Hello,

We make laser scanners and camera gimbals for surveyors, and we want to supply them ready mounted on an aircraft. Please design a six-rotor electric survey drone of the 1600 mm class, measured between opposite motors. We expect to need 200 a year.

It must lift a payload of 10 kg, and hover for 30 minutes with our usual 5 kg. Our instruments bolt on with four M4 screws on a 100 mm square and hang up to 250 mm below that face. They mustn't touch level ground, even when the aircraft lands at 1 m/s. They draw up to 3 A at 12 V. Our chargers and spares are built round a 45.6 V nominal supply, so please keep to it. Many of our customers may not take off above 25 kg. We would like the full payload within that; if it can't be done, tell us what payload is left.

Crews travel by van. Made ready for transport by hand, without tools, the aircraft must fit a box of 750 x 750 x 650 mm; anything taken off it may be up to 1 m long. Batteries are changed in the field, also without tools. It mustn't be possible to put the aircraft together so that it looks right but a rotor turns the wrong way.

They fly in drizzle, so the compartment for batteries and electronics must reach IP43. They also work beside steel bridges and masts, where a magnetic compass can't be trusted for heading.

Last, safety. The crew must be able to cut the rotors' power by radio without relying on the flight computer, and must see and hear from outside whether the rotors are live.

Kind regards

**Design reasoning**

**What the aircraft has to bear**

1. **Design mass.** My budget is 6.9 kg empty plus two packs of 3.6 kg: 14.1 kg ready to fly, 24.1 kg with payload. The metals and plastics chosen below, and the cables, add about 2 kg, so I size everything for 26 kg. Hover is 26 × 9.81 / 6 = 42.5 N a rotor. Full thrust is set at 77 N, 1.8 times that, for climbing and gusts. The payload mount then carries 10 × 9.81 × 1.8 = 177 N, taken as 180 N. For landing I take 1.3 m/s rather than 1: ½ × 26 × 1.3² = 22 J.

**Lift on a 1600 mm circle**

2. **Propellers.** Neighbouring motors stand 800 mm apart. A 28 inch propeller (711 mm) leaves 89 mm between tips. A 30 inch one leaves 38 mm, on arms that flex, and needs about 7% more torque for the same thrust. A 26 inch one needs about 8% more hover power. Four M3 screws hold an anticlockwise propeller and five a clockwise one, on the same 21 mm circle. With one pattern for both, either hand would fit any motor. As it is, at most one M3 screw of a wrong propeller finds its thread: the next is at least 18° or 3.3 mm off, and the holes give only 0.2 mm. The M8 screw in the middle fits either hand, but its head leaves the M3 holes in sight.

3. **Motors.** The propeller takes about 0.035 Nm per newton: 1.5 Nm in hover and 2.7 Nm at full thrust. A direct outrunner rated at 1.6 Nm, 3 Nm peak, does this without a reducer. At 100 rpm/V it gives 0.095 Nm/A, so full thrust takes 28 A for the torque alone. With losses I allow 31 A, from a 60 A speed controller. Two 15 × 24 × 5 bearings carry the bell. Its hub is tapped for one hand of propeller, so the motors come in two kinds.

4. **Energy.** Two 22.8 V, 32 Ah packs in series give 45.6 V. Hover at 26 kg draws about 70 A. With 5 kg of payload it is 70 × (21/26)^1.5 = 51 A, or 38 minutes to empty.

**Taking six arms off by hand**

5. **Detach, not fold.** From a joint 330 mm from the centre, the arm and pod reach 522 mm. Folded down, they strike the ground, which is 390 mm below. Folded sideways, they cross the next joint, 330 mm away. So the arms pull out.

6. **Coupling.** Full thrust bends it with 77 × 0.47 = 36 Nm. A spigot 36 mm across enters 40 mm and carries this; an M45 × 1.5 collar only draws its flange home, in four turns. A 5 mm key keeps the motor upright. Keys of clockwise and anticlockwise rotors lie on opposite sides, so a wrong arm won't enter upright. The connector's faces stay 1 mm apart, so that only the flange stops the arm.

7. **Arm and pod.** The arm is 40 × 0.8 aluminium tube, curved up by 88 mm. At its root it bears 77 × 466 / 947 = 38 MPa. A cast mount is bonded 22 mm into its end and runs on under the motor as a closed box, so the thin tube has no weld. The pod is a 1 mm blown fairing without load. Its floor is the speed controller's heat sink and comes off downward with it.

**Getting the arms' moments past a thin shell**

8. **Skin and frame, not a structural shell.** A carbon shell would be lighter, but each one is a lay-up with six stubs whose strength rests on that lay-up. A 1.5 mm nylon shell alone is too soft: at about 1 GPa when damp, its stub neck bends some 39 times as much as an aluminium tube of 44 × 1. So nylon keeps out the rain and metal carries the load. I accept the extra mass.

9. **Load path.** Each 44 × 1 spar is welded to a folded rib. The rib is screwed and bonded to the floor frame below and the tray support above, 69 mm apart. Each arm loads these plates with 77 × 0.705 / 0.069 = 790 N, and the six arms balance in metal.

**Batteries under a rainproof lid**

10. **Opening and dome.** The packs stand side by side, 186 × 210 mm with a diagonal of 281 mm, and pass a 304 mm opening. The dome clears their upper corners by just under 5 mm. Two draw latches squeeze a sponge gasket from 5.5 to 4 mm. The packs are held by straps and lips, and their plugs are pulled by hand.

**Landing without touching the payload**

11. **Sprung bows.** Rigid struts would pass the shock to the frame. Each pair of legs is one bow of 15 × 0.8 steel tube, hardened to 48 HRC. It hangs on two cross bolts and flexes between them, so its bending moment stays out of the hull. In a level landing I estimate 1090 MPa with the throttle cut, and 940 MPa while the rotors still carry the weight. That is 940 × 120 / 261 = 430 N a foot, and 2 × 22 / (4 × 430) = 26 mm of travel. Aluminium of the same size stores less than half the energy before it yields.

**Heading, stopping and cables**

12. **Heading.** Two satellite antennas stand 473 mm apart (2 × 273 × sin 60°), and a two-antenna receiver finds the heading from them.

13. **Stop.** A power switch feeds the rotors only while a loop through the stop button and a radio relay is closed. No computer lies in that loop. The relay is open at power-up. Two lamps with sounders hang on the rotors' own supply, one in the hull's back and one in its front: from before the nose, the one at the back can only be heard.

14. **Cables.** A 14 AWG pair and a signal pair run inside each spar and arm. Phase leads of 105 to 115 mm let the pod's floor hang 40 mm down, so the plugs can be reached.

**How each piece is made, at 200 aircraft a year**

- Hull: nylon, moulded hollow and then cut open; a drawn core couldn't leave it.
- Lid: ABS, formed hot over a dome. Pods: ABS, blown, then opened.
- Floor frame, tray support, ribs, tray and pod floors: laser-cut aluminium, folded where needed. Changes need no tooling.
- Lightly loaded plates and the lid's ring: routed phenolic laminate.
- Spars and skids: sawn tube. Arms and bows: rolled tube; the bows are hardened after drilling.
- Sleeves, spigots and collars: turned, then anodised all over, since bare aluminium would gall on seat and thread.
- Motor mounts and tees: investment cast A356, machined only where they mate.
- Leg bridges: milled. Clamp plates: turned. Gasket and bungs: die-cut. Skid sleeves: cut from foam tube. Power board: etched in heavy copper and fitted with its parts. Antenna posts: moulded. Antenna caps and whip holder: sintered nylon.
- Bought: motors, propellers, speed controllers, packs, connectors, avionics, regulators, hinge, latches and fasteners.

**Order of assembly**

1. Fit the antenna posts on the hull and the floor frame in it. Push each welded rib and spar into its stub from inside.
2. Bond the sleeves into the spars from outside and screw them.
3. Fit latches, button, lamps and ladder brackets.
4. Bolt belly plate and leg bridges through the floor. Hang the bows, and slide the skids through the tees before their glue cures.
5. Fit power devices, boards and antennas, then tray support and tray.
6. Build the arms, each with its collar on before the spigot is bonded. Check that each motor suits its arm's key. Push them home and tighten the collars.
7. Fit propellers, packs, gasket and lid.

For service, four thumb screws release the tray, and two screws a pod's floor.

**Check against the brief**

- 1600 mm class, 45.6 V: met on board, with 2 × 800 mm and 2 × 22.8 V. Your chargers can't take a single 22.8 V pack: a lead that joins two in series isn't in the model yet, and I need your chargers' plug and balancing data for it.
- 10 kg payload: to be tested. By calculation hover takes 1.5 of 1.6 Nm, a thin margin; at 0.04 Nm per newton it would take 1.7. A thrust stand must confirm it; above 0.037 a stronger motor is needed.
- 25 kg with full payload: missed with the 32 Ah packs, at about 26 kg. At 25 kg the payload is about 8.7 kg. For the full payload I offer a second pair of packs, of 22 Ah, with the same base, plugs and fuses: by capacity it saves 2 × 3.6 × 10/32 = 2.25 kg, which gives about 24 kg, to be weighed, but only some 21 minutes to empty.
- 30 minutes with 5 kg: 38 by calculation, or 32 with 15% left in the packs; to be flown.
- Payload mount: screw pattern met, strength at 180 N to be tested. A 250 mm instrument leaves 316 − 250 = 66 mm to the ground, against 26 mm of travel in a level landing, or 30 mm with the throttle cut. The leg bridges hang 5 mm below the mount's face, so an instrument's plate may be at most about 130 mm long fore and aft. Please tell me if yours are longer; the posts must then grow.
- Landing at 1 m/s: to be drop-tested. At 1.3 m/s with one skid first I estimate 1320 MPa, close to the 1400 MPa yield. With the throttle cut as well it comes to about 1600 MPa, which is past yield: before release the tube's wall must grow from 0.8 to about 1.2 mm, which brings it down to about 1340 MPa.
- 12 V, 3 A: met by rating, with a 4 A regulator and three 1.5 A poles each way; the regulator's 5 W of heat in the closed hull is still to be measured.
- Transport sizes: met. The body is 672 × 675 × 576 mm; an arm with its propeller in line is 866 mm.
- Battery change without tools: met, as latches, straps and plugs open by hand. Taking down without tools: to be tested, since each collar's O-ring drags with about 2 Nm, which wet hands must overcome.
- Wrong rotor direction: met for the arms, by their keys, and for the propellers, by their four or five M3 screws: the M8 screw in the middle can still clamp a wrong one, but all M3 holes but one then stay empty, in plain sight. Not met for the motors: either kind fits any arm, and whoever fits one must check that it suits its arm's key and turns that way. This stays open until bases and mounts have a screw pattern for each hand, and phase plugs are wired to match.
- IP43: to be tested for the hull. The pods have 8 mm drain and cooling holes, and rely on potted controllers and varnished windings; the varnish has yet to be specified. The pods thus miss IP43: if you count them as an electronics compartment, the controllers need a closed housing.
- Heading, radio stop, lamps and sounders: provided, to be tested. The lamps sit on the hull's back and front, and how well they are seen from the sides has to be tested too.
- Cost: not costed.

Weak spots: the ribs' inner corners are the frame's most stressed place, an estimated 90 MPa at full thrust, and may yield locally with one motor out. Unless a stress calculation clears them, their 2 mm radius or 1.5 mm sheet must grow. The arms are soft: about 5 mm at the motor under 77 N. Both are estimates to be tested. Full thrust draws 184 A and is meant for seconds only. If a pack's fuse blows, all six rotors stop in the air. So the packs have 200 A time-lag fuses, which suit the 200 A plugs and power switch; 150 A ones would be overloaded by 23%. The current at full thrust and the leads' heating have to be tested with them, since at 0.04 Nm per newton it would be 184 × 0.04 / 0.035 = 210 A. Above 0.038, thrust must be limited, or fuses, plugs and switch uprated.

The model below shows the aircraft with its 32 Ah packs.

design.py (build123d, millimetres) builds the pieces and their assembly, and ends with product, the parts list, where each made piece names the folder of its shop programs. Its other words: bodies: what moves as one, the first standing still; joins: how the copies of a body hold; joints: a tree, each at 0 in the pose drawn; stops: copies that meet at the end of a range; followers: pushed along until they touch; cables: drawn only; order: each copy with the way it comes from, and how far; show: about six seconds of the product at work; pushed: stays until it is moved on; carries: the load of its use; yearly: how many are made in a year; spec: the ratings, loads, sizes and flows of such a product; drives: what moves each axis; tools: tool points with their payload; balances: it walks, flies, swims or balances. Part 1 of 3:

FILE: design.py
"""Six-rotor survey drone, 1600 mm class. The nose points to -y, between the two blue arms."""
import functools
import math

from build123d import *


def sind(angle):
    return math.sin(math.radians(angle))


def cosd(angle):
    return math.cos(math.radians(angle))


def polar(radius, angle, z=0):
    return (radius * cosd(angle), radius * sind(angle), z)


def corners(x, y):
    return [(x, y), (-x, y), (-x, -y), (x, -y)]


UP = (Align.CENTER, Align.CENTER, Align.MIN)
DOWN = (Align.CENTER, Align.CENTER, Align.MAX)
CUT = Mode.SUBTRACT
M3_CLEAR, M4_CLEAR, M5_CLEAR = 3.4, 4.5, 5.5
M3_SINK, M4_SINK = 6.72, 8.96  # heads of ISO 10642

# ---- Layout. Heights in the hull and the arms count from the plane of the arm roots.
ARM_Z = 390
ROTOR_R = 800
ARMS = 6
BEARINGS = [360 / ARMS * k for k in range(ARMS)]
BETWEEN = [bearing + 180 / ARMS for bearing in BEARINGS]
PROP_ANGLES = [79, 166, 37, 79, 146, 37]  # as parked; odd rotors turn anticlockwise, even ones clockwise

# ---- Hull
HULL_WALL = 1.5
HULL_R = 190
FLOOR = -56
BILGE_R = 45
BOWL_R = BILGE_R + (-FLOOR - BILGE_R) / (1 - cosd(45))
FLOOR_R = HULL_R - BILGE_R - (BOWL_R - BILGE_R) * sind(45)
SEAM, SEAM_R = 51, 177.5
SHOULDER_R = (SEAM**2 + (HULL_R - SEAM_R) ** 2) / (2 * (HULL_R - SEAM_R))
RIM, RIM_R, OPENING_R = 52.5, 174.5, 152  # stepped rim under the lid
STUB_ROOT, STUB_SHOULDER, STUB_NECK, STUB_ROOT_R, STUB_NECK_R = 150, 205, 300, 32.5, 23.5
STUB_SWELL = 0.6  # share of the flank that is convex
STUB_END, STUB_BLEND = 318, 15
STUB_BORE, STUB_BORE_DEPTH = 44.2, 40  # cleans up the moulded neck for the spar; epoxy fills where its wall runs thin
PAD_D, PAD_TOP, PAD_EDGE, PAD_BLEND = 28, 35, 3, 2
PAD_AT = [222, 273, 273, 222, 273, 273]
ANTENNA_ARMS = [1, 5]
TRIM = 8  # closed ends of the mouldings, cut off after moulding

# ---- Lid, hinge and latches
LID_R, LID_CENTRE, LID_EDGE, LID_WALL = 184.7, 1, 51.5, 1.1
HINGE_GAP, HINGE_LEAF, HINGE_W, HINGE_REACH, HINGE_PIN, HINGE_R = 4, 1, 28, 19, 2, 179
HINGE_Z = RIM + HINGE_GAP / 2
HINGE_HOLE_Y, HINGE_HULL_X, HINGE_LID_X = 15.5, 11, 4.5
HINGE_GRIP = 0.01  # the rolled knuckles spring onto the pin; the flap's slips on it at 0.3 N m, which keeps the lid open in a wind
LID_OPEN = 88  # any further and the dome would strike the front antenna
# The lid's ring is an angle: its foot lies on the gasket, and its coned flange is bonded flat into the dome, which the gasket's push wedges it against
RING_Z, RING_IN, RING_R = RIM + HINGE_GAP, 158, 174.5  # a fixture on the lid's edge sets its height while the glue cures
RING_H, RING_LAND, RING_FLANGE_IN, RING_TOP_R = 8, 1, 170, 171.8
HINGE_NOTCH, NOTCH_TOP = HINGE_W + 2, RING_Z + 1
GASKET_R, GASKET_W, GASKET_T = 172, 7.5, 5.5  # soft sponge, 15 kPa when squeezed from 5.5 to 4: 40 N on a bail, 3 N to free its lever
DETOUR_AT, DETOUR_R, DETOUR_BLEND = (0, -309), 150, 30  # the gasket passes inside the hinge
STAY_R, STAY_EAR, STAY_HOLE = 144, 18, 3  # two cords stop the open lid
LATCH_BEARINGS = [30, 150]
LATCH_SLOPE, LATCH_FLAT = 18, 0.8
KEEPER_SLOPE, KEEPER_FLAT = 23, 0.6
LATCH_HOLES, KEEPER_HOLES = [-8, 0], [1.5, 8.5]
KEEPER_SETTING = 1  # slots, each way, to set the gasket's squeeze
LATCH_SHEET, LATCH_STUD, BAIL_WIRE, HOOK_LIP, LEVER_OPEN = 1, 7, 1.6, 1, 60
BAIL_HOOKED, BAIL_OPEN = 42, 90
LEVER_PIVOT, BAIL_PIVOT, HOOK = (8, 5), (-4, 3.8), (-6.5, 3.2)  # (up the slope, off the face)

# ---- Inner frame. Each arm's moment goes through sleeve, spar and rib into the tray support above and the floor frame below
PLATE_T, DECK_T, CORNER_R = 2, 2.5, 2
SHEET_T, FOLD_R = 1.5, 1.5
FRAME_Z, FRAME_R, FRAME_WINDOW = FLOOR + HULL_WALL, 118, 60
BAY_Z = FRAME_Z + SHEET_T
UNDER_RIM = RIM - HULL_WALL
SPAR_D, SPAR_WALL, SPAR_IN, SPAR_OUT, SPAR_HOLE = 44, 1, 132, STUB_END - 0.3, 10
RIB_TOE, RIB_KNEE, RIB_TIP, RIB_NOSE, RIB_GAP, LEDGE = 74, (100, -33), 190, 10, SPAR_D + 0.1, 13.5
RIB_WINDOWS = [[(108, -42), (122, -38), (122, -8), (116, -8)], [(131, -32), (169, -11), (131, -11)]]
RIB_BOLTS, RIB_SLOT = [80, 110], (14, 30)
EAR_IN, EAR_OUT, EAR_REACH, EAR_HOLE = 110, 150, 37, (120, 30)
LADDER_R, LADDER_W, LADDER_HEAD = 167.5, 40, 48
SUPPORT_IN, SUPPORT_OUT, SUPPORT_T, SUPPORT_SHELF, STAY_ON_SHELF = 116, 131, 3, (26, 62, 5), (8.5, 26)
TRAY_R, TRAY_Z = 130, LEDGE + SUPPORT_T
TRAY_TOP = TRAY_Z + SHEET_T
LIP_X, LIP_W, LIP_H, TONGUE_W = 40, 50, 18, 22
THUMB_R = 123
BELLY_R, BELLY_WINDOW, BELLY_Z = 117, 78, FLOOR - DECK_T
PAYLOAD_HOLES, PAYLOAD_POST = corners(50, 50), 15  # payload mount: four M4 on a 100 mm square, on posts that stand below vent, screw heads and leads
PRESS_HOLE = 5.4
VENT_AT, PAYLOAD_SOCKET_AT, GROMMET_AT = (0, -61), (0, -103), (0, 61)
PANEL_FITTINGS, PANEL_NECK, SWITCH_DEPTH = [VENT_AT, PAYLOAD_SOCKET_AT], 13, 18
PANEL_HOLE, GROMMET_HOLE = 12.2, 8
COAX, GROMMET_PITCH, GROMMET_NECK = 1.4, 2.6, 9  # squeezed in its hole, the grommet closes round each of the two thin coaxial leads
TAIL_BEARING, TAIL_SLOPES, TAIL_FLAT = 90, [6.5, 19], 0.6  # flats in the hull's back, for the stop button and the lamp above it
NOSE_BEARING = 270  # a flat for the second lamp, as high as the first one's

# ---- Electrics
BOARD_R, BOARD_T, BOARD_HOLES, BOARD_HOLE_D = 67, 1.6, corners(39, 22.5), 3.2
SPACER = 12
BOARD_Z = BAY_Z + SPACER
BOARD_TOP = BOARD_Z + BOARD_T
OUTPUT_R, POLE_GAP, OUTPUT_H, INPUT_AT = 59, 7.2, 24, (9, 56)  # six XT60 sockets, their height with the plug, and two M5 terminals
TERMINAL_PINS, PIN_HOLE = [(2.54 * (k % 4 - 1.5), 2.54 * (k // 4 - 1.5)) for k in range(16)], 1.5
FUSED_AT, SENSE_AT, AUX_AT, LAMP_AT, NOSE_LAMP_AT = [(-24, 8), (-24, -3), (-24, -14)], (0, -50), (-8, -36), (31, -12), (12, -50)
DAMPER_H = 8
SHELF_Z = BOARD_TOP + SPACER + DAMPER_H
CONTROLLER, RADIO, REGULATOR, KILL_BOX, POWER_BOX = (70, 42, 16), (40, 38, 14), (36, 10, 20), (34, 20, 10), (44, 38, 18)
PORT_PITCH, PORT_ROWS, PORT_DEPTH, STATUS_PORT_Y = 8.5, 9, 3, 10
BAY_IN, KILL_AT, POWER_POLES = 81, (0, 88), [(14, -9), (14, 9)]
# Regulators and power switch are bolted to unbroken metal of the floor frame, which is their heat sink; the 12 V one, which loses 5 W, stands alone
SUPPLY_5V_AT, SUPPLY_12V_AT = [(89.5, -8), (89.5, 8)], (0, 108)
REGULATOR_STUDS, POWER_STUDS = [(22.5, 0), (-22.5, 0)], [(-3, 24.5), (-3, -24.5)]
FOOT_W, FOOT_T, FOIL_T, STUD_D, STUD_L = 8, 1.5, 0.25, 3, 8
PACK, PACK_X, CUSHION_T, LIP_CUSHION_H = (90, 210, 95), 48, 1.5, 14
STRAP_W, STRAP_T, STRAP_Y = 20, 1.2, 55
MAIN_R, MAIN_BEARINGS, MAIN_BODY, MAIN_SCREWS, MAIN_POLES = 134, [30, 150], (34, 16), 45, 18
MAIN_FLANGE, MAIN_SHROUD, MAIN_GRIP, MAIN_CUPS = 2.5, 14, 16, 10

# ---- Coupling. Distances count from the hull's centre
SLEEVE_START, SLEEVE_END, SLEEVE_D, SLEEVE_WEB = 286, 330, 41.7, 2.5
SLEEVE_WAIST, WAIST_FROM, WAIST_TO = 38.5, 4, 12.5
SEAT_D, SEAT_PLAY, ENGAGED = 36, 0.05, 40
THREAD_D, THREAD_PITCH, COLLAR_TURNS = 45, 1.5, 4
THREAD_PLAY = 0.08  # comes off the sleeve's thread: thread, seat and spigot are anodised too, so that no bare aluminium slides on aluminium
SEAL_CORD, SEAL_D, SEAL_DEPTH = 1.5, 39.8, 1.2
LOCK_AT, LOCK_W, LOCK_ROOT = 319.5, 2.5, 43  # a red O-ring drags in the collar's skirt, about 2 N m, and shows when the collar is slack
FLANGE_D, FLANGE_T = 43, 4
TAIL_D, TAIL_L = 38.1, 40
SPIGOT_START = SLEEVE_END - ENGAGED
SPIGOT_BORE, LAND_L, TAIL_BORE = 33.5, 12, 36.1
CARRIER_D, CARRIER_SEAT, CARRIER_DEPTH, CARRIER_STOP, STOP_L, CONNECTOR_D = 33.1, 33.2, 20, 32, 4, 18
PEG_D, PEG_AT = 3, -12.5  # a peg clocks each half of the connector to the key
KEY_D, KEY_L, KEY_AT, KEY_SLOT, KEY_PLAY, KEY_FLARE = 5, 5, 303, 23, 0.1, 1.5  # the key guides from 11.5 before home, the plug enters at 8.5
KEY_ROLLS = [90, -90] * 3  # keys of clockwise and anticlockwise rotors lie on opposite sides: an arm of the wrong hand doesn't enter upright
KEY_HOLE = KEY_D - 0.03
COLLAR_D, COLLAR_W, COLLAR_START, COLLAR_EDGE = 50, 22, 318.3, 1.5
COLLAR_BORE, COLLAR_RELIEF, RELIEF_W = 41, 45.4, 3
FLUTES, FLUTE_D, FLUTE_DEPTH, FLUTE_L = 28, 5, 0.6, 17
FLUTE_R = (COLLAR_D + FLUTE_D) / 2 - FLUTE_DEPTH
STUB_SCREW_AT, ARM_SCREW_AT, SCREW_ANGLES = 304, 354, [45, 135, 225, 315]
LEAD_IN = 0.5
ARM_START = SLEEVE_END + FLANGE_T
SOCKET_BACK, SOCKET_FACE, PLUG_FACE, PLUG_BACK = SLEEVE_START - 4, 305, 306, 316  # the faces stay 1 apart: only the spigot's flange stops the arm

# ---- Arm and pod
ARM_WALL, POD_WALL = 0.8, 1
ARM_D, ARM_STRAIGHT, ARM_BEND, ARM_SWEEP, ARM_TIP = 40, 380, 835, 24, 39
POD_D, POD_BELLY, POD_FLOOR, POD_RIM = 104, 80, 54.2, 116
POD_BARREL, POD_CORNER, POD_BLEND, POD_LIP, POD_MOUTH = 200, 15, 6, 3, 94
CUFF_D, CUFF_END = ARM_D + 0.3 + 2 * POD_WALL, 58  # the cup's blend ends in a thin cuff, bonded over the arm
# The pod's floor comes off downward with the speed controller on it, which is plugged in while it hangs 40 below the pod
HATCH_D, HATCH_T, HATCH_HOLE, HATCH_NOTCH, HATCH_DROP = 75, 1.2, 68, 11, 40
HATCH_Z = POD_FLOOR - HATCH_T
VENT_D, VENT_R, VENT_ANGLES = 8, 42, [20 * k for k in range(-6, 7)]  # cooling air and drains, under the pod
PILLARS, PILLAR_H = [(0, 23), (0, -23)], 30  # they carry only the floor
ESC, ESC_HOLES, PAD_T = (54, 36, 16), [(16, 0), (-16, 0)], 0.5  # on the pod's floor, which is its heat sink
ESC_SOCKET, ESC_SIGNAL_Y, ESC_PHASE_X = 6, -13, 14
SIGNAL_RISE = 5  # the signal pair's place above the power pair

# ---- Motor mount. It is bonded into the arm's end and runs on under the motor as a closed box, so that no wall is bent and no weld is loaded
MOUNT_D, MOUNT_WALL, MOUNT_SPIGOT, MOUNT_REACH, MOUNT_CHAMFER = 39.2, 2, 22, 70, 0.4
MOUNT_FLAT, MOUNT_SCREW_AT = 16, 5  # a flat in the bore gives its thread to the screw that clocks and locks the bond
MOUNT_PAD, PAD_RISE, MOUNT_RIB, MOUNT_STOCK, MOUNT_FILLET, CAP_FILLET = 36, 0.4, 5, 0.5, 0.6, 2
BOSS_D, BOSS_H, SPOT_D, PILLAR_BOSS = 8, 9, 9, 6.5
CORE_SHOULDER, CORE_TIP, CORE_TONGUE = -19, -7, 13
MOUNT_Z = POD_FLOOR + PILLAR_H
MOTOR_Z = MOUNT_Z + BOSS_H
MOUNT_TOP = MOTOR_Z - PAD_RISE
BUNG_D, BUNG_HOLE, BUNG_T, BUNG_AT, BUNG_ROLL = 14, 14.1, 4, 10, 225  # lets the leads out of the mount, and keeps rain from running down the arm

# ---- Motor and propeller
MOTOR_D, MOTOR_H, HUB_D, HUB_TOP = 88, 27, 29, 40
MOTOR_PCD, PROP_PCD, PILOT_D = 36, 21, 12  # four M4 under the base, M3 round the pilot
PROP_SCREWS = {1: 4, -1: 5}  # by hand, 1 being anticlockwise: at most one M3 screw of a wrong propeller finds its thread
SHAFT_D, BEARING_D, BEARING_W, BEARING_Z = 15, 24, 5, [2, 16]  # two 6802
SLOTS, POLES = 36, 42
PROP_R, PROP_HUB_D, PROP_HUB_T = 355.5, 30, 7
CLAMP_D, CLAMP_T, CLAMP_EDGE, PILOT_HOLE = 30, 3, 0.4, PILOT_D + 0.1
# Blade stations, evenly spaced from hub to tip: leading edge (ahead, height), trailing edge (behind, height), thickness, edge land
BLADE = [
    (16, 0, 16, 0, 4.5, 3), (16, 0.3, 17, -0.5, 4.5, 2.6), (18, 2.5, 26, -5.5, 4.5, 1.5), (20, 4, 37, -12, 4.4, 1),
    (21.5, 5, 45, -15, 4.2, 0.9), (22, 5, 47, -14, 4, 0.9), (22, 5, 45.5, -11.5, 3.7, 0.9), (22, 5, 42.5, -8.8, 3.4, 0.9),
    (21.5, 5, 39, -6.4, 3.1, 0.9), (20.5, 5, 35.3, -4.3, 2.8, 0.9), (19.3, 5, 31.5, -2.6, 2.5, 0.9), (18, 5, 27.5, -1.1, 2.2, 0.9),
    (16.3, 5, 23.5, 0.2, 1.9, 0.9), (14, 5, 19.5, 1.3, 1.6, 0.9), (8, 4.8, 15, 2.4, 1.3, 0.9),
]

# ---- Satellite antennas
POST_WALL, POST_FLOOR, POST_BOLT, POST_HOLE, DRAFT = 2, 2.5, 10, 10.5, 0.15
POST_FOOT, POST_NECK, POST_BLEND = 26, 28.5, 5
POST_H, CAP_D, CAP_H, CAP_WALL, CAP_SKIRT = 65, 82, 14, 1.5, 2
DISH_D, DISH_H, DISH_RIM = 78.4, 7, 4.3
CAP_SCREWS, CAP_SCREW_Z, CAP_PILOT = [35, 155, 275], 4, 1.7
DISH_HOLES = [Rot(0, 0, a) * Pos(DISH_D / 2, 0, POST_H + CAP_SCREW_Z) * Rot(0, 90, 0) for a in CAP_SCREWS]

# ---- Landing gear
TRACK, TEE_Y, SKID_L, SKID_D = 650, 120, 670, 10
# Each pair of legs is one bow of hardened steel tube. At 26 kg and a sink of 1.3 m/s it bears 940 MPa, 1090 with the throttle cut and 1320 on one skid first; it yields at 1400
LEG_WALL, SKID_WALL = 0.8, 1.5
FOAM_D, FOAM_L, FOAM_BORE = 22, 200, 9.5
SKID_Z = FOAM_D / 2
LEG_D, LEG_RAKE, LEG_LEAN, LEG_BEND = 15, 12, 7, 230
TEE_L, TEE_BARREL, TEE_NECK, TEE_H, TEE_FLOOR = 29, 16, 20, 29, 9
TEE_BORE, SKID_BORE = LEG_D + 0.2, SKID_D + 0.1  # a glued and a sliding fit; the tees are glued with the skid through both
TEE_TILT = math.degrees(math.asin(cosd(LEG_RAKE) * sind(LEG_LEAN)))
# A bow hangs on two cross bolts in a channel, and is free to flex between them: its moment passes no edge
BRIDGE_END, BRIDGE_W, BRIDGE_H, BRIDGE_WEB, BRIDGE_SLOT = 71, 20, 20, 3, LEG_D + 0.3
BRIDGE_FOOT_T, BRIDGE_LOBE, BRIDGE_BLEND, BRIDGE_GAP = 6, 12, 6.5, 56
ARCH_DROP, CROSS_HOLE, CROSS_X = 12, 4.1, 64
LEG_RISE = (ARM_Z + BELLY_Z - ARCH_DROP - SKID_Z) / cosd(LEG_LEAN)
LEG_SHANK = (LEG_RISE - LEG_BEND * (1 - sind(LEG_RAKE))) / cosd(LEG_RAKE)
LEG_TOP = TRACK - 2 * (LEG_SHANK * sind(LEG_RAKE) + LEG_BEND * cosd(LEG_RAKE))
BRIDGE_Y = TEE_Y - LEG_RISE * sind(LEG_LEAN)
FLOOR_BOLTS = [polar(radius, bearing)[:2] for bearing in BEARINGS for radius in RIB_BOLTS]  # the bridges hang on the bolts of four ribs
BRIDGE_HOLES = [(x, y - BRIDGE_Y) for x, y in FLOOR_BOLTS if y > 1]
HOLDER_ANGLE, HOLDER_D, HOLDER_H, WHIP_Z, WHIP_DROOP = 39, 16, 28, 14, 7  # radio antennas on the rear leg
JACK_D, JACK_IN, JACK_OUT, COAX_OFF, COAX_SLOT = 6.35, 3.8, 6, 8.6, 4  # SMA, 1/4-36

# ---- Seats on the curved shells
HINGE_SEAT = Pos(0, -HINGE_R, HINGE_Z)
HINGE_HULL_HOLES = [(side * HINGE_HULL_X, HINGE_HOLE_Y - HINGE_R) for side in (1, -1)]
HINGE_LID_HOLES = [(side * HINGE_LID_X, HINGE_HOLE_Y - HINGE_R) for side in (1, -1)]
BELLY_HOLES = {M5_CLEAR: FLOOR_BOLTS, M4_CLEAR: PAYLOAD_HOLES, M3_CLEAR: BOARD_HOLES, PANEL_HOLE: PANEL_FITTINGS, GROMMET_HOLE: [GROMMET_AT]}


def seat(bearing, centre, radius, slope):
    """A flat on a round shell: y runs up the slope and z points outward."""
    return Rot(0, 0, bearing + 90) * Pos(0, -centre[0], centre[1]) * Rot(90 - slope, 0, 0) * Pos(0, 0, radius)


def radial(angle, along, radius):
    """A place on a tube that lies along x, with z pointing outward."""
    return Rot(angle, 0, 0) * Pos(along, 0, radius)


LATCH_SEATS = [seat(b, (HULL_R - SHOULDER_R, 0), SHOULDER_R - LATCH_FLAT, LATCH_SLOPE) for b in LATCH_BEARINGS]
KEEPER_SEATS = [seat(b, (0, LID_CENTRE), LID_R - KEEPER_FLAT, KEEPER_SLOPE) for b in LATCH_BEARINGS]
TAIL_SEATS = [seat(TAIL_BEARING, (HULL_R - SHOULDER_R, 0), SHOULDER_R - TAIL_FLAT, slope) for slope in TAIL_SLOPES]
NOSE_SEAT = seat(NOSE_BEARING, (HULL_R - SHOULDER_R, 0), SHOULDER_R - TAIL_FLAT, TAIL_SLOPES[1])
BAIL_REACH = (LATCH_SEATS[0].inverse() * KEEPER_SEATS[0] * Pos(0, *HOOK)).position - Vector(0, *BAIL_PIVOT)
BAIL_ANGLE = math.degrees(math.atan2(BAIL_REACH.Z, BAIL_REACH.Y))
STUB_SCREWS = [radial(angle, STUB_SCREW_AT, STUB_NECK_R) for angle in SCREW_ANGLES]
ARM_SCREWS = [radial(angle, ARM_SCREW_AT, ARM_D / 2) for angle in SCREW_ANGLES]
SPAR_HOLES = [*[(M3_CLEAR, radial(angle, STUB_SCREW_AT, SPAR_D / 2)) for angle in SCREW_ANGLES], (SPAR_HOLE, radial(0, PAD_AT[ANTENNA_ARMS[0]], SPAR_D / 2))]
MOUTH = Pos(ARM_STRAIGHT - ROTOR_R, 0, ARM_BEND) * Rot(0, -90 - ARM_SWEEP, 0) * Pos(-ARM_BEND, 0, -ARM_TIP)  # the arm's end, from the pod's axis; z points down the arm, x up
MOUNT_SCREW = MOUTH * Pos(-ARM_D / 2, 0, MOUNT_SCREW_AT) * Rot(0, -90, 0)
BUNG_SEAT = MOUTH * Rot(0, 0, BUNG_ROLL) * Pos(MOUNT_D / 2, 0, -BUNG_AT) * Rot(0, 90, 0)
ARM_HOLES = [*ARM_SCREWS, Pos(ROTOR_R, 0, 0) * MOUNT_SCREW]
POWER_BAY, RADIO_BAY, SUPPLY_BAY, RECEIVER_BAY = (Rot(0, 0, b) for b in BETWEEN if b % 180 != 90)
POWER_SEAT = POWER_BAY * Pos(BAY_IN + POWER_BOX[0] / 2, 0)
REGULATOR_SEATS = [*[SUPPLY_BAY * Pos(*at) for at in SUPPLY_5V_AT], Pos(*SUPPLY_12V_AT)]
STUD_HOLES = [tuple((place * Pos(*at)).position)[:2] for place, studs in ((POWER_SEAT, POWER_STUDS), *[(one, REGULATOR_STUDS) for one in REGULATOR_SEATS]) for at in studs]
MAIN_SEATS = [Rot(0, 0, b) * Pos(MAIN_R, 0, 0) for b in MAIN_BEARINGS]
STAY_SEATS = [place * Pos(STAY_ON_SHELF[0], side * STAY_ON_SHELF[1]) for place, side in zip(MAIN_SEATS, (-1, 1))]
EAR_HOLES = [tuple((Rot(0, 0, b) * Pos(EAR_HOLE[0], side * EAR_HOLE[1])).position)[:2] for b in BEARINGS for side in (1, -1)]
THUMB_HOLES = [polar(THUMB_R, 90 * k)[:2] for k in range(4)]
SHELL_HOLES = [*[Rot(0, 0, b) * screw for b in BEARINGS for screw in STUB_SCREWS], *[place * Pos(0, y, 0) for place in LATCH_SEATS for y in LATCH_HOLES],
               *[Pos(x, y, RIM) for x, y in HINGE_HULL_HOLES]]


def bowl_height(radius):
    """Height of the inside of the hull's bowl at that distance from the centre."""
    return FLOOR + BOWL_R - math.sqrt((BOWL_R - HULL_WALL) ** 2 - (radius - FLOOR_R) ** 2)


def half_section(points):
    """A closed outline of (radius, height) points, ready to be revolved about z."""
    with BuildSketch(Plane.XZ) as outline:
        with BuildLine():
            Polyline(*points, close=True)
        make_face()
    return outline.sketch


# ======================================================================== shells
def stub_section(inset):
    """Half of a stub's long section, below its axis."""
    length, taper, end = STUB_NECK - STUB_SHOULDER, STUB_ROOT_R - STUB_NECK_R, STUB_END + TRIM - inset
    turn = 2 * math.degrees(math.atan(taper / length))
    with BuildSketch() as section:
        with BuildLine():
            swell = JernArc((STUB_SHOULDER, inset - STUB_ROOT_R), (1, 0), STUB_SWELL * length / sind(turn) - inset, turn)
            neck = JernArc(swell @ 1, swell % 1, (1 - STUB_SWELL) * length / sind(turn) + inset, -turn)
            Polyline(neck @ 1, (end, (neck @ 1).Y), (end, 0), (STUB_ROOT, 0), (STUB_ROOT, inset - STUB_ROOT_R), swell @ 0)
        make_face()
    return section.sketch


def hull_section(inset):
    """Half of the hull's section between two stubs: x runs outward and y up."""
    with BuildSketch() as section:
        with BuildLine():
            bowl = JernArc((FLOOR_R, FLOOR + inset), (1, 0), BOWL_R - inset, 45)
            bilge = JernArc(bowl @ 1, bowl % 1, BILGE_R - inset, 45)
            shoulder = JernArc(bilge @ 1, (0, 1), SHOULDER_R - inset, math.degrees(math.asin((SEAM - inset) / (SHOULDER_R - inset))))
            Polyline(shoulder @ 1, (RIM_R - inset / 2, SEAM - inset), (RIM_R - 0.5 - inset, RIM - inset), (0, RIM - inset), (0, FLOOR + inset), bowl @ 0)
        make_face()
    return section.sketch


@functools.cache
def stub_form(pad_at, inset):
    """One stub along x, with the pad that can take an antenna post."""
    with BuildPart() as pad:
        Cone(PAD_D / 2 + 0.5 - inset, PAD_D / 2 - inset, 24, align=DOWN)
        fillet(pad.edges().sort_by(Axis.Z)[-1], PAD_EDGE - inset)
    with BuildPart() as stub:
        revolve(Plane.XZ * stub_section(inset), Axis.X)
        with Locations((pad_at, 0, PAD_TOP - inset)):
            add(pad.part)
        fillet(stub.edges(Select.NEW), PAD_BLEND + inset)
    return stub.part


@functools.cache
def hull_form(inset=0):
    """The closed body of the hull with its six stubs; with an inset, the room inside it."""
    with BuildPart() as form:
        revolve(Plane.XZ.rotated((0, 0, BETWEEN[1])) * hull_section(inset), Axis.Z)
        add([Rot(0, 0, b) * stub_form(pad_at, inset) for pad_at, b in zip(PAD_AT, BEARINGS)])
        fillet(form.edges(Select.NEW), STUB_BLEND + inset)
        with Locations(*[place * Pos(0, 0, -inset) for place in (*LATCH_SEATS, *TAIL_SEATS, NOSE_SEAT)]):
            Box(44, 30, 3, align=UP, mode=CUT)
    return form.part


def make_hull():
    with BuildPart() as hull:
        add(hull_form())
        with Locations((0, 0, RIM)):
            Cylinder(OPENING_R, 4 * HULL_WALL, mode=CUT)
        with PolarLocations(STUB_END + TRIM, ARMS):
            Box(2 * TRIM, 60, 60, mode=CUT)
        add(hull_form(HULL_WALL), mode=CUT)
        with Locations(*[Rot(0, 0, b) * Pos(STUB_END, 0, 0) * Rot(0, 90, 0) for b in BEARINGS]):
            Cylinder(STUB_BORE / 2, STUB_BORE_DEPTH, align=DOWN, mode=CUT)
        with Locations(*SHELL_HOLES):
            Cylinder(M3_CLEAR / 2, 4 * HULL_WALL, mode=CUT)
        with Locations(*TAIL_SEATS, NOSE_SEAT):
            Cylinder(PANEL_HOLE / 2, 4 * HULL_WALL, mode=CUT)
        with Locations(*[polar(PAD_AT[k], BEARINGS[k], PAD_TOP) for k in ANTENNA_ARMS]):
            Cylinder(POST_HOLE / 2, 3 * HULL_WALL, mode=CUT)
        for d, points in BELLY_HOLES.items():
            with Locations(*[(x, y, FLOOR) for x, y in points]):
                Cylinder(d / 2, 4 * HULL_WALL, mode=CUT)
    return hull.part


def make_arm():
    with BuildPart() as arm:
        with BuildLine(Plane.XZ) as path:
            straight = Line((ARM_START, 0), (ARM_STRAIGHT, 0))
            bend = JernArc(straight @ 1, straight % 1, ARM_BEND, ARM_SWEEP)
            PolarLine(bend @ 1, ARM_TIP, ARM_SWEEP)
        with BuildSketch(Plane.YZ.offset(ARM_START)):
            Circle(ARM_D / 2)
            Circle(ARM_D / 2 - ARM_WALL, mode=CUT)
        sweep(path=path.line)
        with Locations(*ARM_HOLES):
            Cylinder(M3_CLEAR / 2, 4 * ARM_WALL, mode=CUT)
    return arm.part


def pod_section(inset):
    """Half of a pod's section about z; with an inset, of the room inside it."""
    low, top = POD_FLOOR + inset, POD_RIM - inset
    with BuildSketch(Plane.XZ) as section:
        with BuildLine():
            barrel = ThreePointArc(*[(POD_D / 2 - POD_BARREL + math.sqrt((POD_BARREL - inset) ** 2 - (z - POD_BELLY) ** 2), z) for z in (low, POD_BELLY, top)])
            Polyline(barrel @ 1, (0, top), (0, low), barrel @ 0)
        make_face()
        for level, radius in ((0, POD_CORNER), (-1, POD_LIP)):
            fillet(section.vertices().group_by(Axis.Y)[level].sort_by(Axis.X)[-1], radius - inset)
    return section.sketch


def pod_form(inset=0):
    """The closed cup with the neck that it is blown through; with an inset, the room inside it."""
    with BuildPart() as form:
        revolve(pod_section(inset), Axis.Z)
        with Locations(MOUTH * Pos(0, 0, ARM_TIP)):
            Cylinder(CUFF_D / 2 - inset, ARM_TIP + POD_BLEND, align=DOWN)
        fillet(form.edges(Select.NEW), POD_BLEND + inset)
    return form.part


def make_pod():
    """A fairing round the motor mount, opened above for the motor and below for the speed controller."""
    with BuildPart() as pod:
        add(pod_form())
        split(bisect_by=Plane.YZ.offset(-CUFF_END), keep=Keep.TOP)
        add(pod_form(POD_WALL), mode=CUT)
        with Locations((0, 0, POD_RIM)):
            Cylinder(POD_MOUTH / 2, 2 * POD_LIP, mode=CUT)
        for d, points in ((HATCH_HOLE, [(0, 0)]), (HATCH_NOTCH, [(-HATCH_HOLE / 2, 0)]), (VENT_D, [polar(VENT_R, a)[:2] for a in VENT_ANGLES])):
            with Locations(*[(x, y, POD_FLOOR) for x, y in points]):
                Cylinder(d / 2, POD_CORNER, mode=CUT)
    return pod.part


def make_pod_floor():
    """It lies against the cup from below, and steadies it."""
    with BuildPart() as floor:
        with BuildSketch():
            Circle(HATCH_D / 2)
            with Locations(*PILLARS, *ESC_HOLES):
                Circle(M3_CLEAR / 2, mode=CUT)
        extrude(amount=HATCH_T)
    return floor.part


def lid_form(inset=0):
    """The ball that the lid is a cap of, with a flat for each latch keeper."""
    with BuildPart() as form:
        with Locations((0, 0, LID_CENTRE)):
            Sphere(LID_R - inset, rotation=(0, 0, 90))
        with Locations(*[place * Pos(0, 0, -inset) for place in KEEPER_SEATS]):
            Box(40, 40, 3, align=UP, mode=CUT)
    return form.part


def make_lid():
    with BuildPart() as lid:
        add(lid_form())
        split(bisect_by=Plane.XY.offset(LID_EDGE), keep=Keep.TOP)
        add(lid_form(LID_WALL), mode=CUT)
        with BuildSketch(Plane.XZ.offset(HINGE_R)):
            with Locations((0, NOTCH_TOP)):
                RectangleRounded(HINGE_NOTCH, 12, CORNER_R, align=(Align.CENTER, Align.MAX))
        extrude(amount=8, both=True, mode=CUT)
        with Locations(*[place * Pos(0, y, 0) for place in KEEPER_SEATS for y in KEEPER_HOLES]):
            Cylinder(M3_CLEAR / 2, 6, mode=CUT)
    return lid.part


# ======================================================================== frame and plates
def ring_opening():
    """The ring's window; it leaves an ear for each stay, and a lobe for the hinge and the gasket's detour."""
    with BuildSketch() as opening:
        Circle(RING_IN)
        with PolarLocations(RING_IN, 2):
            SlotCenterToCenter(2 * (RING_IN - STAY_R - 2), STAY_EAR, mode=CUT)
        with Locations(DETOUR_AT):
            Circle(DETOUR_R + GASKET_W + 2, mode=CUT)
        fillet([v for v in opening.vertices() if abs(math.hypot(v.X, v.Y) - RING_IN) < 0.01], 4)
    return opening.sketch


def make_lid_ring():
    with BuildPart() as ring:
        revolve(half_section([(0, 0), (RING_R, 0), (RING_R, RING_LAND), (RING_TOP_R, RING_H), (RING_FLANGE_IN, RING_H), (RING_FLANGE_IN, PLATE_T), (0, PLATE_T)]), Axis.Z)
        extrude(ring_opening(), PLATE_T, dir=(0, 0, 1), mode=CUT)
        with Locations((0, 0, PLATE_T)):
            with PolarLocations(STAY_R, 2):
                Hole(STAY_HOLE / 2, PLATE_T)
            with Locations(*HINGE_LID_HOLES):
                Hole(M3_CLEAR / 2, PLATE_T)
    return ring.part


def gasket_edge(inset):
    with BuildSketch() as edge:
        Circle(GASKET_R - inset)
        with Locations(DETOUR_AT):
            Circle(DETOUR_R + inset, mode=CUT)
        fillet([v for v in edge.vertices() if v.Y < -GASKET_R / 2 and abs(v.X) > 1], DETOUR_BLEND - inset)
    return edge.sketch


def make_gasket():
    with BuildPart() as gasket:
        with BuildSketch():
            add(gasket_edge(0))
            add(gasket_edge(GASKET_W), mode=CUT)
        extrude(amount=GASKET_T)
    return gasket.part


def make_floor_frame():
    with BuildPart() as frame:
        with BuildSketch():
            Circle(FRAME_R)
            Circle(FRAME_WINDOW / 2, mode=CUT)
            with PolarLocations(sum(RIB_BOLTS) / 2, ARMS):
                RectangleRounded(*RIB_SLOT, 5, mode=CUT)
            with PolarLocations(50, 2):
                RectangleRounded(24, 26, 6, mode=CUT)
            for d, points in (*BELLY_HOLES.items(), (STUD_D, STUD_HOLES)):
                with Locations(*points):
                    Circle(d / 2, mode=CUT)
        extrude(amount=SHEET_T)
    return frame.part


def make_spar():
    """A tube from the rib out to the stub's end, with a hole on top for an antenna's leads."""
    with BuildPart() as spar:
        with BuildSketch(Plane.YZ.offset(SPAR_IN)):
            Circle(SPAR_D / 2)
            Circle(SPAR_D / 2 - SPAR_WALL, mode=CUT)
        extrude(amount=SPAR_OUT - SPAR_IN)
        for d, place in SPAR_HOLES:
            with Locations(place):
                Cylinder(d / 2, 6 * SPAR_WALL, mode=CUT)
    return spar.part


def rib_side():
    """A rib seen from the side: x runs outward and y up."""
    with BuildSketch() as side:
        hollows = [(FRAME_R, BAY_Z + 6), (EAR_OUT, RIB_NOSE - 1), RIB_KNEE]
        Polygon((RIB_TOE, BAY_Z), (FRAME_R, BAY_Z), hollows[0], (RIB_TIP, -RIB_NOSE), (RIB_TIP, RIB_NOSE - 1), hollows[1], (EAR_OUT, LEDGE),
                (EAR_IN, LEDGE), (EAR_IN, RIB_NOSE), RIB_KNEE, (RIB_TOE, BAY_Z + 10), align=None)
        fillet([side.vertices().sort_by_distance((*corner, 0))[0] for corner in hollows], CORNER_R)
        with BuildSketch(mode=CUT) as windows:
            for points in RIB_WINDOWS:
                Polygon(*points, align=None)
            fillet(windows.vertices(), CORNER_R + 0.5)
    return side.sketch


def make_rib():
    """A folded channel: its web is bolted to the floor, its cheeks are welded to the spar, and its ears carry the tray support."""
    cheek, web, ear = (RIB_GAP + SHEET_T) / 2, BAY_Z + SHEET_T / 2, LEDGE - SHEET_T / 2
    with BuildPart() as rib:
        with BuildSketch(Plane.YZ):
            with BuildLine():
                FilletPolyline((-EAR_REACH, ear), (-cheek, ear), (-cheek, web), (cheek, web), (cheek, ear), (EAR_REACH, ear), radius=FOLD_R + SHEET_T / 2)
            trace(line_width=SHEET_T)
        extrude(amount=RIB_TIP)
        extrude(Plane.XZ * rib_side(), EAR_REACH + 1, both=True, mode=Mode.INTERSECT)
        with BuildSketch(Plane.XY.offset(BAY_Z)):
            with Locations((sum(RIB_BOLTS) / 2, 0)):
                RectangleRounded(*RIB_SLOT, 5)
            with Locations(*[(x, 0) for x in RIB_BOLTS]):
                Circle(M5_CLEAR / 2)
        extrude(amount=SHEET_T, mode=CUT)
        with Locations(*[(EAR_HOLE[0], side * EAR_HOLE[1], LEDGE) for side in (1, -1)]):
            Hole(PRESS_HOLE / 2, SHEET_T)
    return rib.part


def make_ladder():
    """Props the rim on the bowl between two stubs. It is pushed up the bowl's slope until it wedges, which takes up the wall's scatter. y runs up."""
    foot = bowl_height(math.hypot(LADDER_R + PLATE_T, LADDER_W / 2))
    with BuildPart() as ladder:
        with BuildSketch() as outline:
            with Locations((0, foot)):
                Rectangle(LADDER_W, UNDER_RIM - foot, align=(Align.CENTER, Align.MIN))
            with Locations((0, UNDER_RIM)):
                Rectangle(LADDER_HEAD, 8, align=(Align.CENTER, Align.MAX))
            fillet([v for v in outline.vertices().group_by(Axis.Y)[1] if abs(v.X) < LADDER_HEAD / 2 - 1], CORNER_R)
            with Locations((0, (foot + UNDER_RIM) / 2)), GridLocations(1, 26, 1, 3):
                RectangleRounded(LADDER_W - 12, 20, CORNER_R, mode=CUT)
        extrude(amount=PLATE_T)
    return ladder.part


def make_tray_support():
    """The frame's upper ring. It holds the packs' sockets, so that the tray lifts out with no lead on it."""
    with BuildPart() as support:
        with BuildSketch() as outline:
            Circle(SUPPORT_OUT)
            Circle(SUPPORT_IN, mode=CUT)
            with Locations(*MAIN_SEATS):
                RectangleRounded(*SUPPORT_SHELF)
            fillet([v for v in outline.vertices() if v.Y > 1 and round(math.hypot(v.X, v.Y), 2) == SUPPORT_OUT], 4)
            with Locations(*THUMB_HOLES):
                Circle(PRESS_HOLE / 2, mode=CUT)
            with Locations(*STAY_SEATS):
                Circle(STAY_HOLE / 2, mode=CUT)
            with Locations(*MAIN_SEATS):
                RectangleRounded(MAIN_BODY[1] + 0.4, MAIN_BODY[0] + 0.4, CORNER_R, mode=CUT)
                with GridLocations(1, MAIN_SCREWS, 1, 2):
                    Circle(M3_CLEAR / 2, mode=CUT)
        extrude(amount=SUPPORT_T)
        with Locations(*[(x, y, SUPPORT_T) for x, y in EAR_HOLES]):
            CounterSinkHole(M4_CLEAR / 2, M4_SINK / 2, counter_sink_angle=90)
    return support.part


def tray_plan():
    """The tray's flat, up to where its four lips begin to rise."""
    end = PACK[1] / 2
    with BuildSketch() as plan:
        Circle(TRAY_R)
        Rectangle(2 * TRAY_R + 2, 2 * end - 4, mode=Mode.INTERSECT)
        SlotOverall(2 * TRAY_R + 2, TONGUE_W, rotation=90)
        with GridLocations(2 * LIP_X, 1, 2, 1):
            Rectangle(LIP_W, 2 * end)
        with Locations(*MAIN_SEATS):
            Rectangle(MAIN_BODY[1] + 5, TRAY_R, mode=CUT)
        with Locations(*corners(PACK_X + PACK[0] / 2 + CORNER_R, STRAP_Y)):
            RectangleRounded(2 * CORNER_R + 0.5, STRAP_W + 4, CORNER_R, mode=CUT)
        with Locations((0, STRAP_Y), (0, -STRAP_Y)):
            RectangleRounded(2 * PACK_X - PACK[0] + 0.5, STRAP_W + 4, CORNER_R, mode=CUT)
        for pitch, width in ((40, 24), (120, 36)):
            with GridLocations(pitch, 1, 2, 1):
                SlotOverall(130, width, rotation=90, mode=CUT)
        with Locations(*corners(LIP_X, 83)):
            SlotOverall(56, 16, mode=CUT)
        with Locations((95, 0), (-95, 0)), GridLocations(18, 1, 2, 1):
            SlotOverall(60, 10, rotation=90, mode=CUT)
        with Locations(*THUMB_HOLES):
            Circle(M4_CLEAR / 2, mode=CUT)
    return plan.sketch


def make_tray():
    """A lip at each end of each pack stops it fore and aft."""
    end, middle = PACK[1] / 2, FOLD_R + SHEET_T / 2
    with BuildPart() as lip:
        with BuildSketch(Plane.YZ):
            with BuildLine():
                fold = JernArc((end, SHEET_T / 2), (1, 0), middle, 90)
                Line(fold @ 1, (end + middle, LIP_H))
            trace(line_width=SHEET_T)
        extrude(amount=LIP_W / 2, both=True)
        fillet(lip.edges().filter_by(Axis.Y).group_by(Axis.Z)[-1], 5)
    with BuildPart() as tray:
        extrude(tray_plan(), SHEET_T, dir=(0, 0, 1))
        with PolarLocations(0, 2), GridLocations(2 * LIP_X, 1, 2, 1):
            add(lip.part)
    return tray.part


def make_belly_plate():
    with BuildPart() as plate:
        with BuildSketch():
            Circle(BELLY_R)
            Circle(BELLY_WINDOW / 2, mode=CUT)
            with Locations(*[Rot(0, 0, b) * Pos(84, 0) for b in (22, 158, 202, 338)]):
                RectangleRounded(36, 28, 12, mode=CUT)
            for d, points in BELLY_HOLES.items():
                with Locations(*points):
                    Circle(d / 2, mode=CUT)
        extrude(amount=DECK_T)
    return plate.part


def make_controller_plate():
    with BuildPart() as plate:
        with BuildSketch():
            RectangleRounded(2 * BOARD_HOLES[0][0] + 12, 2 * BOARD_HOLES[0][1] + 12, 6)
            RectangleRounded(40, 22, 6, mode=CUT)
            with Locations(*BOARD_HOLES):
                Circle(M3_CLEAR / 2, mode=CUT)
        extrude(amount=PLATE_T)
    return plate.part


def make_plug_carrier():
    """Its tab lies in the spigot's key slot."""
    with BuildPart() as carrier:
        with BuildSketch():
            Circle(CARRIER_D / 2)
            Rectangle(SEAT_D / 2 - 0.4, KEY_D, align=(Align.MIN, Align.CENTER))
            with Locations((CARRIER_D / 2 - 0.4, 0)), GridLocations(1, KEY_D + 2 * CORNER_R - 0.2, 1, 2):
                Circle(CORNER_R, mode=CUT)
            Circle(CONNECTOR_D / 2, mode=CUT)
            with Locations((PEG_AT, 0)):
                Circle(PEG_D / 2, mode=CUT)
        extrude(amount=PLATE_T)
    return carrier.part


BUNG_POWER, BUNG_SIGNAL = (1.3, 2.7), (-3.3, 0)
BUNG_HOLES = [(3.4, BUNG_POWER), (3.4, (BUNG_POWER[0], -BUNG_POWER[1])), (2.5, BUNG_SIGNAL)]


def make_bung():
    with BuildPart() as bung:
        Cylinder(BUNG_D / 2, BUNG_T, align=UP)
        for d, at in BUNG_HOLES:
            with Locations(at):
                Hole(d / 2)
    return bung.part


def make_board():
    with BuildPart() as board:
        Cylinder(BOARD_R, BOARD_T, align=UP)
        with Locations(*BOARD_HOLES):
            Hole(BOARD_HOLE_D / 2)
        with Locations(INPUT_AT, (-INPUT_AT[0], INPUT_AT[1])), Locations(*TERMINAL_PINS):
            Hole(PIN_HOLE / 2)
    return board.part


# ======================================================================== coupling; z runs outward along the arm, x points to the key
SLEEVE_L, SLEEVE_TAIL = SLEEVE_END - SLEEVE_START, STUB_END - SLEEVE_START
SPIGOT_L = ENGAGED + FLANGE_T + TAIL_L
LAND_END, LOCK_Z = ARM_SCREW_AT - SPIGOT_START + LAND_L / 2, LOCK_AT - SLEEVE_START
COLLAR_SKIRT, COLLAR_FLANGE = SLEEVE_END - COLLAR_TURNS * THREAD_PITCH - COLLAR_START, ARM_START - COLLAR_START


def make_sleeve():
    with BuildPart() as sleeve:
        revolve(half_section([
            (CONNECTOR_D / 2, 0), (SLEEVE_D / 2 - LEAD_IN, 0), (SLEEVE_D / 2, LEAD_IN), (SLEEVE_D / 2, WAIST_FROM), (SLEEVE_WAIST / 2, WAIST_FROM),
            (SLEEVE_WAIST / 2, WAIST_TO), (SLEEVE_D / 2, WAIST_TO), (SLEEVE_D / 2, SLEEVE_TAIL), (THREAD_D / 2, SLEEVE_TAIL),
            (THREAD_D / 2, LOCK_Z), (LOCK_ROOT / 2, LOCK_Z), (LOCK_ROOT / 2, LOCK_Z + LOCK_W), (THREAD_D / 2, LOCK_Z + LOCK_W),
            (THREAD_D / 2, SLEEVE_L - 1), (THREAD_D / 2 - 1, SLEEVE_L), (SEAL_D / 2, SLEEVE_L), (SEAL_D / 2, SLEEVE_L - SEAL_DEPTH),
            (SEAT_D / 2 + 0.3, SLEEVE_L - SEAL_DEPTH), (SEAT_D / 2, SLEEVE_L - SEAL_DEPTH - 0.3), (SEAT_D / 2, SLEEVE_WEB), (CONNECTOR_D / 2, SLEEVE_WEB)]), Axis.Z)
        with Locations(*[Rot(0, 0, a) * Pos(SEAT_D / 2, 0, STUB_SCREW_AT - SLEEVE_START) for a in SCREW_ANGLES]):
            Cylinder(3 / 2, 10, rotation=(0, 90, 0), mode=CUT)
        with Locations((SEAT_D / 2, 0, KEY_AT - SLEEVE_START)):
            Cylinder(KEY_HOLE / 2, 10, rotation=(0, 90, 0), mode=CUT)
        with Locations((PEG_AT, 0, 0)):
            Cylinder(PEG_D / 2, SLEEVE_WEB, align=UP, mode=CUT)
    return sleeve.part

def make_spigot():
    nose, flank = (SEAT_D - SEAT_PLAY) / 2, (KEY_D + KEY_PLAY) / 2
    with BuildPart() as spigot:
        revolve(half_section([
            (CARRIER_SEAT / 2, 0), (nose - LEAD_IN, 0), (nose, LEAD_IN), (nose, ENGAGED), (FLANGE_D / 2, ENGAGED), (FLANGE_D / 2, ENGAGED + FLANGE_T),
            (TAIL_D / 2, ENGAGED + FLANGE_T), (TAIL_D / 2, SPIGOT_L - 1), (TAIL_D / 2 - 0.3, SPIGOT_L), (TAIL_BORE / 2, SPIGOT_L),
            (TAIL_BORE / 2, LAND_END), (SPIGOT_BORE / 2, LAND_END), (SPIGOT_BORE / 2, CARRIER_DEPTH + STOP_L), (CARRIER_STOP / 2, CARRIER_DEPTH + STOP_L),
            (CARRIER_STOP / 2, CARRIER_DEPTH), (CARRIER_SEAT / 2, CARRIER_DEPTH)]), Axis.Z)
        with Locations(*[Rot(0, 0, a) * Pos(SPIGOT_BORE / 2, 0, ARM_SCREW_AT - SPIGOT_START) for a in SCREW_ANGLES]):
            Cylinder(3 / 2, 8, rotation=(0, 90, 0), mode=CUT)
        with BuildSketch(Plane.YZ.offset(nose)):
            SlotOverall(2 * KEY_SLOT, 2 * flank, rotation=90)
            Polygon((-flank - KEY_FLARE, 0), (flank + KEY_FLARE, 0), (flank, KEY_FLARE), (-flank, KEY_FLARE), align=None)
        extrude(amount=-4, mode=CUT)
    return spigot.part


def make_collar():
    with BuildPart() as collar:
        revolve(half_section([
            (COLLAR_RELIEF / 2, 2 * LEAD_IN), (COLLAR_RELIEF / 2 + LEAD_IN, 0), (COLLAR_D / 2 - LEAD_IN, 0), (COLLAR_D / 2, LEAD_IN), (COLLAR_D / 2, COLLAR_W - COLLAR_EDGE), (COLLAR_D / 2 - COLLAR_EDGE, COLLAR_W),
            (COLLAR_BORE / 2, COLLAR_W), (COLLAR_BORE / 2, COLLAR_FLANGE), (COLLAR_RELIEF / 2, COLLAR_FLANGE), (COLLAR_RELIEF / 2, COLLAR_FLANGE - RELIEF_W),
            (THREAD_D / 2, COLLAR_FLANGE - RELIEF_W), (THREAD_D / 2, COLLAR_SKIRT), (COLLAR_RELIEF / 2, COLLAR_SKIRT)]), Axis.Z)
        with Locations((0, 0, COLLAR_W)), PolarLocations(FLUTE_R, FLUTES):
            Cylinder(FLUTE_D / 2, FLUTE_L, align=DOWN, mode=CUT)
    return collar.part


# ======================================================================== rotor
MOTOR_HOLES = [polar(MOTOR_PCD / 2, 45 + 90 * k)[:2] for k in range(4)]
PROP_HOLES = {hand: [polar(PROP_PCD / 2, 45 + 360 / count * k)[:2] for k in range(count)] for hand, count in PROP_SCREWS.items()}


def mount_tube(inset):
    """The arm's line run on until the deck closes it, with a square cap over the deck; with an inset, its hollow."""
    with BuildPart() as tube:
        with BuildSketch(Plane(MOUTH * Pos(0, 0, MOUNT_SPIGOT))) as section:
            Circle(MOUNT_D / 2 - inset)
            if inset:
                with Locations((-MOUNT_FLAT, 0)):
                    Rectangle(MOUNT_D, MOUNT_D, align=(Align.MAX, Align.CENTER), mode=CUT)
        extrude(amount=-MOUNT_SPIGOT - MOUNT_REACH)
        split(bisect_by=Plane.XY.offset(MOUNT_TOP - inset), keep=Keep.BOTTOM)
        extrude(section.sketch, inset - MOUNT_WALL - MOUNT_SPIGOT)
        fillet(tube.edges().filter_by(Axis.Y).sort_by(Axis.Z)[-1], CAP_FILLET + inset)
    return tube.part


def mount_core():
    """The mount's hollow draws out through the spigot, and narrows to a tongue between the motor's screws."""
    with BuildPart() as core:
        add(mount_tube(MOUNT_WALL))
        with BuildSketch():
            with Locations((CORE_SHOULDER, 0)):
                Rectangle(2 * MOUNT_REACH, 2 * MOUNT_D, align=(Align.MAX, Align.CENTER))
                RectangleRounded(2 * (CORE_TIP - CORE_SHOULDER), CORE_TONGUE, MOUNT_WALL)
        extrude(amount=2 * MOTOR_Z, mode=Mode.INTERSECT)
        fillet(core.faces().filter_by(Plane.XY).sort_by(Axis.Z)[-1].edges().filter_by(lambda edge: edge.center().X > CORE_SHOULDER - 1), MOUNT_FILLET)
    return core.part


def mount_form(stock=0):
    """The mount before it is cored and machined; three cross bars under the motor's pad take the screws."""
    reach = MOTOR_HOLES[0][0]
    with BuildPart() as form:
        with BuildSketch(Plane.XY.offset(MOTOR_Z + stock)):
            RectangleRounded(MOUNT_PAD, MOUNT_PAD, MOUNT_PAD / 2 - reach)
            SlotCenterToCenter(2 * PILLARS[0][1], PILLAR_BOSS + 2, rotation=90)
        extrude(amount=-stock - PAD_RISE - MOUNT_WALL)
        with BuildSketch(Plane.XY.offset(MOUNT_Z - MOUNT_STOCK)) as bars:
            with GridLocations(2 * reach, 1, 2, 1):
                SlotCenterToCenter(2 * reach, BOSS_D, rotation=90)
            SlotCenterToCenter(2 * PILLARS[0][1], PILLAR_BOSS, rotation=90)
            Rectangle(2 * reach, MOUNT_RIB)
            fillet([v for v in bars.vertices() if abs(v.Y) < MOUNT_RIB], 2 * MOUNT_FILLET)
        extrude(amount=BOSS_H)
        fillet(form.edges(Select.NEW), MOUNT_FILLET)
        add(mount_tube(0))
    return form.part


def make_motor_mount():
    end, spigot = MOUNT_SPIGOT, TAIL_D / 2
    with BuildPart() as mount:
        add(mount_form())
        add(mount_core(), mode=CUT)
        stock = half_section([(spigot, 0), (ARM_D, 0), (ARM_D, end), (spigot - MOUNT_CHAMFER, end), (spigot, end - MOUNT_CHAMFER)])
        revolve(MOUTH * stock, Axis(MOUTH), mode=CUT)
        with Locations(*[(x, y, MOUNT_Z) for x, y in MOTOR_HOLES + PILLARS]):
            Cylinder(SPOT_D / 2, BOSS_H, align=DOWN, mode=CUT)
        for d, points in ((M4_CLEAR, MOTOR_HOLES), (3, PILLARS)):
            with Locations(*[(x, y, MOTOR_Z) for x, y in points]):
                Hole(d / 2, BOSS_H)
        with Locations(MOUNT_SCREW):
            Hole(3 / 2, 3 * MOUNT_WALL)
        with Locations(BUNG_SEAT):
            Hole(BUNG_HOLE / 2, 3 * MOUNT_WALL)
    return mount.part


def blade_stations(hand):
    """Tip to tip: x, the two edges as (y, z) with y rising, thickness, land, and where along the chord the section is thickest."""
    step, stations = PROP_R / (len(BLADE) - 1), []
    for k in range(1 - len(BLADE), len(BLADE)):
        ahead, lead_z, behind, trail_z, thick, land = BLADE[abs(k)]
        way = hand if k >= 0 else -hand
        edges = sorted([(way * ahead, lead_z), (-way * behind, trail_z)])
        stations.append((k * step, *edges, thick, land, way * min(abs(k) / 3, 1)))
    return stations


@functools.cache
def propeller_form(hand):
    """Two blades of 28 x 9.2 inch and their hub; hand 1 turns anticlockwise seen from above."""
    with BuildPart() as form:
        for x, (y0, z0), (y1, z1), thick, land, nose in blade_stations(hand):
            with BuildSketch(Plane.YZ.offset(x)):
                with BuildLine():
                    skins = []
                    for side, share in ((1, 0.5 + 0.4 * abs(nose)), (-1, 0.5 - 0.4 * abs(nose))):
                        points = []
                        for t in (0, 0.25, 0.5, 0.75, 1):
                            belly = 4 * t * (1 - t) * (1 + 0.6 * nose * (2 * t - 1))
                            points.append((y0 + (y1 - y0) * t, z0 + (z1 - z0) * t + side * (land / 2 + share * (thick - land) * belly)))
                        skins.append(Spline(*points))
                    Line(skins[0] @ 0, skins[1] @ 0)
                    Line(skins[0] @ 1, skins[1] @ 1)
                make_face()
        loft()
        with BuildSketch():
            Circle(PROP_HUB_D / 2)
        extrude(amount=PROP_HUB_T / 2, both=True, taper=3)
    return form.part


def make_propeller(hand):
    with BuildPart() as propeller:
        add(propeller_form(hand))
        Hole(PILOT_HOLE / 2, PROP_HUB_T)
        with Locations(*PROP_HOLES[hand]):
            Hole(M3_CLEAR / 2, PROP_HUB_T)
    return propeller.part


def make_propeller_ccw():
    return make_propeller(1)


def make_propeller_cw():
    return make_propeller(-1)


def make_clamp_plate(hand):
    with BuildPart() as plate:
        Cylinder(CLAMP_D / 2, CLAMP_T, align=UP)
        chamfer(plate.edges().sort_by(Axis.Z)[-1], CLAMP_EDGE)
        Hole(PILOT_HOLE / 2)
        with Locations(*[(x, y, CLAMP_T) for x, y in PROP_HOLES[hand]]):
            CounterSinkHole(M3_CLEAR / 2, M3_SINK / 2, counter_sink_angle=90)
    return plate.part


# ======================================================================== antennas
def post_form():
    """A hollow, tapered post that opens into a dish for the antenna."""
    bore, dish, floor, rim = POST_HOLE / 2, DISH_D / 2, POST_H + POST_WALL, POST_H + DISH_H
    foot, neck = POST_FOOT / 2, POST_NECK / 2
    with BuildPart() as form:
        with BuildSketch(Plane.XZ) as section:
            Polygon((bore, 0), (foot, 0),
                    (neck, POST_H - 0.5), (dish, POST_H), (dish - DRAFT, rim), (dish - DISH_RIM, rim), (dish - DISH_RIM - DRAFT, floor), (neck - POST_WALL, floor),
                    (foot - POST_WALL, POST_FLOOR), (bore + DRAFT, POST_FLOOR), align=None)
            blends = {(neck, POST_H): POST_BLEND, (neck - POST_WALL, floor): POST_BLEND + POST_WALL,
                      (dish - DISH_RIM, floor): POST_WALL / 2, (foot - POST_WALL, POST_FLOOR): POST_WALL / 2}
            for corner, radius in blends.items():
                fillet(section.vertices().sort_by_distance((*corner, 0))[0], radius)
        revolve(axis=Axis.Z)
    return form.part


def make_antenna_post():
    with BuildPart() as post:
        add(post_form())
        with Locations(*DISH_HOLES):
            Cylinder(CAP_PILOT / 2, 3 * DISH_RIM, mode=CUT)
    return post.part


def make_antenna_cap():
    with BuildPart() as cap:
        with BuildSketch(Plane.XZ):
            with BuildLine():
                outside = TangentArc((0, CAP_H), (CAP_D / 2, DISH_H + 2), tangent=(1, 0))
                inside = TangentArc((0, CAP_H - CAP_WALL), (CAP_D / 2 - 2 * CAP_WALL, DISH_H + 1), tangent=(1, 0))
                Line(outside @ 0, inside @ 0)
                Polyline(outside @ 1, (CAP_D / 2, CAP_SKIRT - 1), (CAP_D / 2 - CAP_WALL, CAP_SKIRT - 1), (CAP_D / 2 - CAP_WALL, DISH_H), (CAP_D / 2 - 2 * CAP_WALL, DISH_H), inside @ 1)
            make_face()
        revolve(axis=Axis.Z)
        fillet([e for e in cap.edges().filter_by(GeomType.CIRCLE) if abs(e.arc_center.Z - DISH_H - 2) < 0.01], 2.5)
        with Locations(*[Rot(0, 0, a) * Pos(CAP_D / 2, 0, CAP_SCREW_Z) for a in CAP_SCREWS]):
            Cylinder(2.4 / 2, 4, rotation=(0, 90, 0), mode=CUT)
    return cap.part


WHIP_SEAT = Pos(0, 0, WHIP_Z) * Rot(-90 - WHIP_DROOP, 0, 0) * Pos(0, 0, HOLDER_D / 2 + 2)
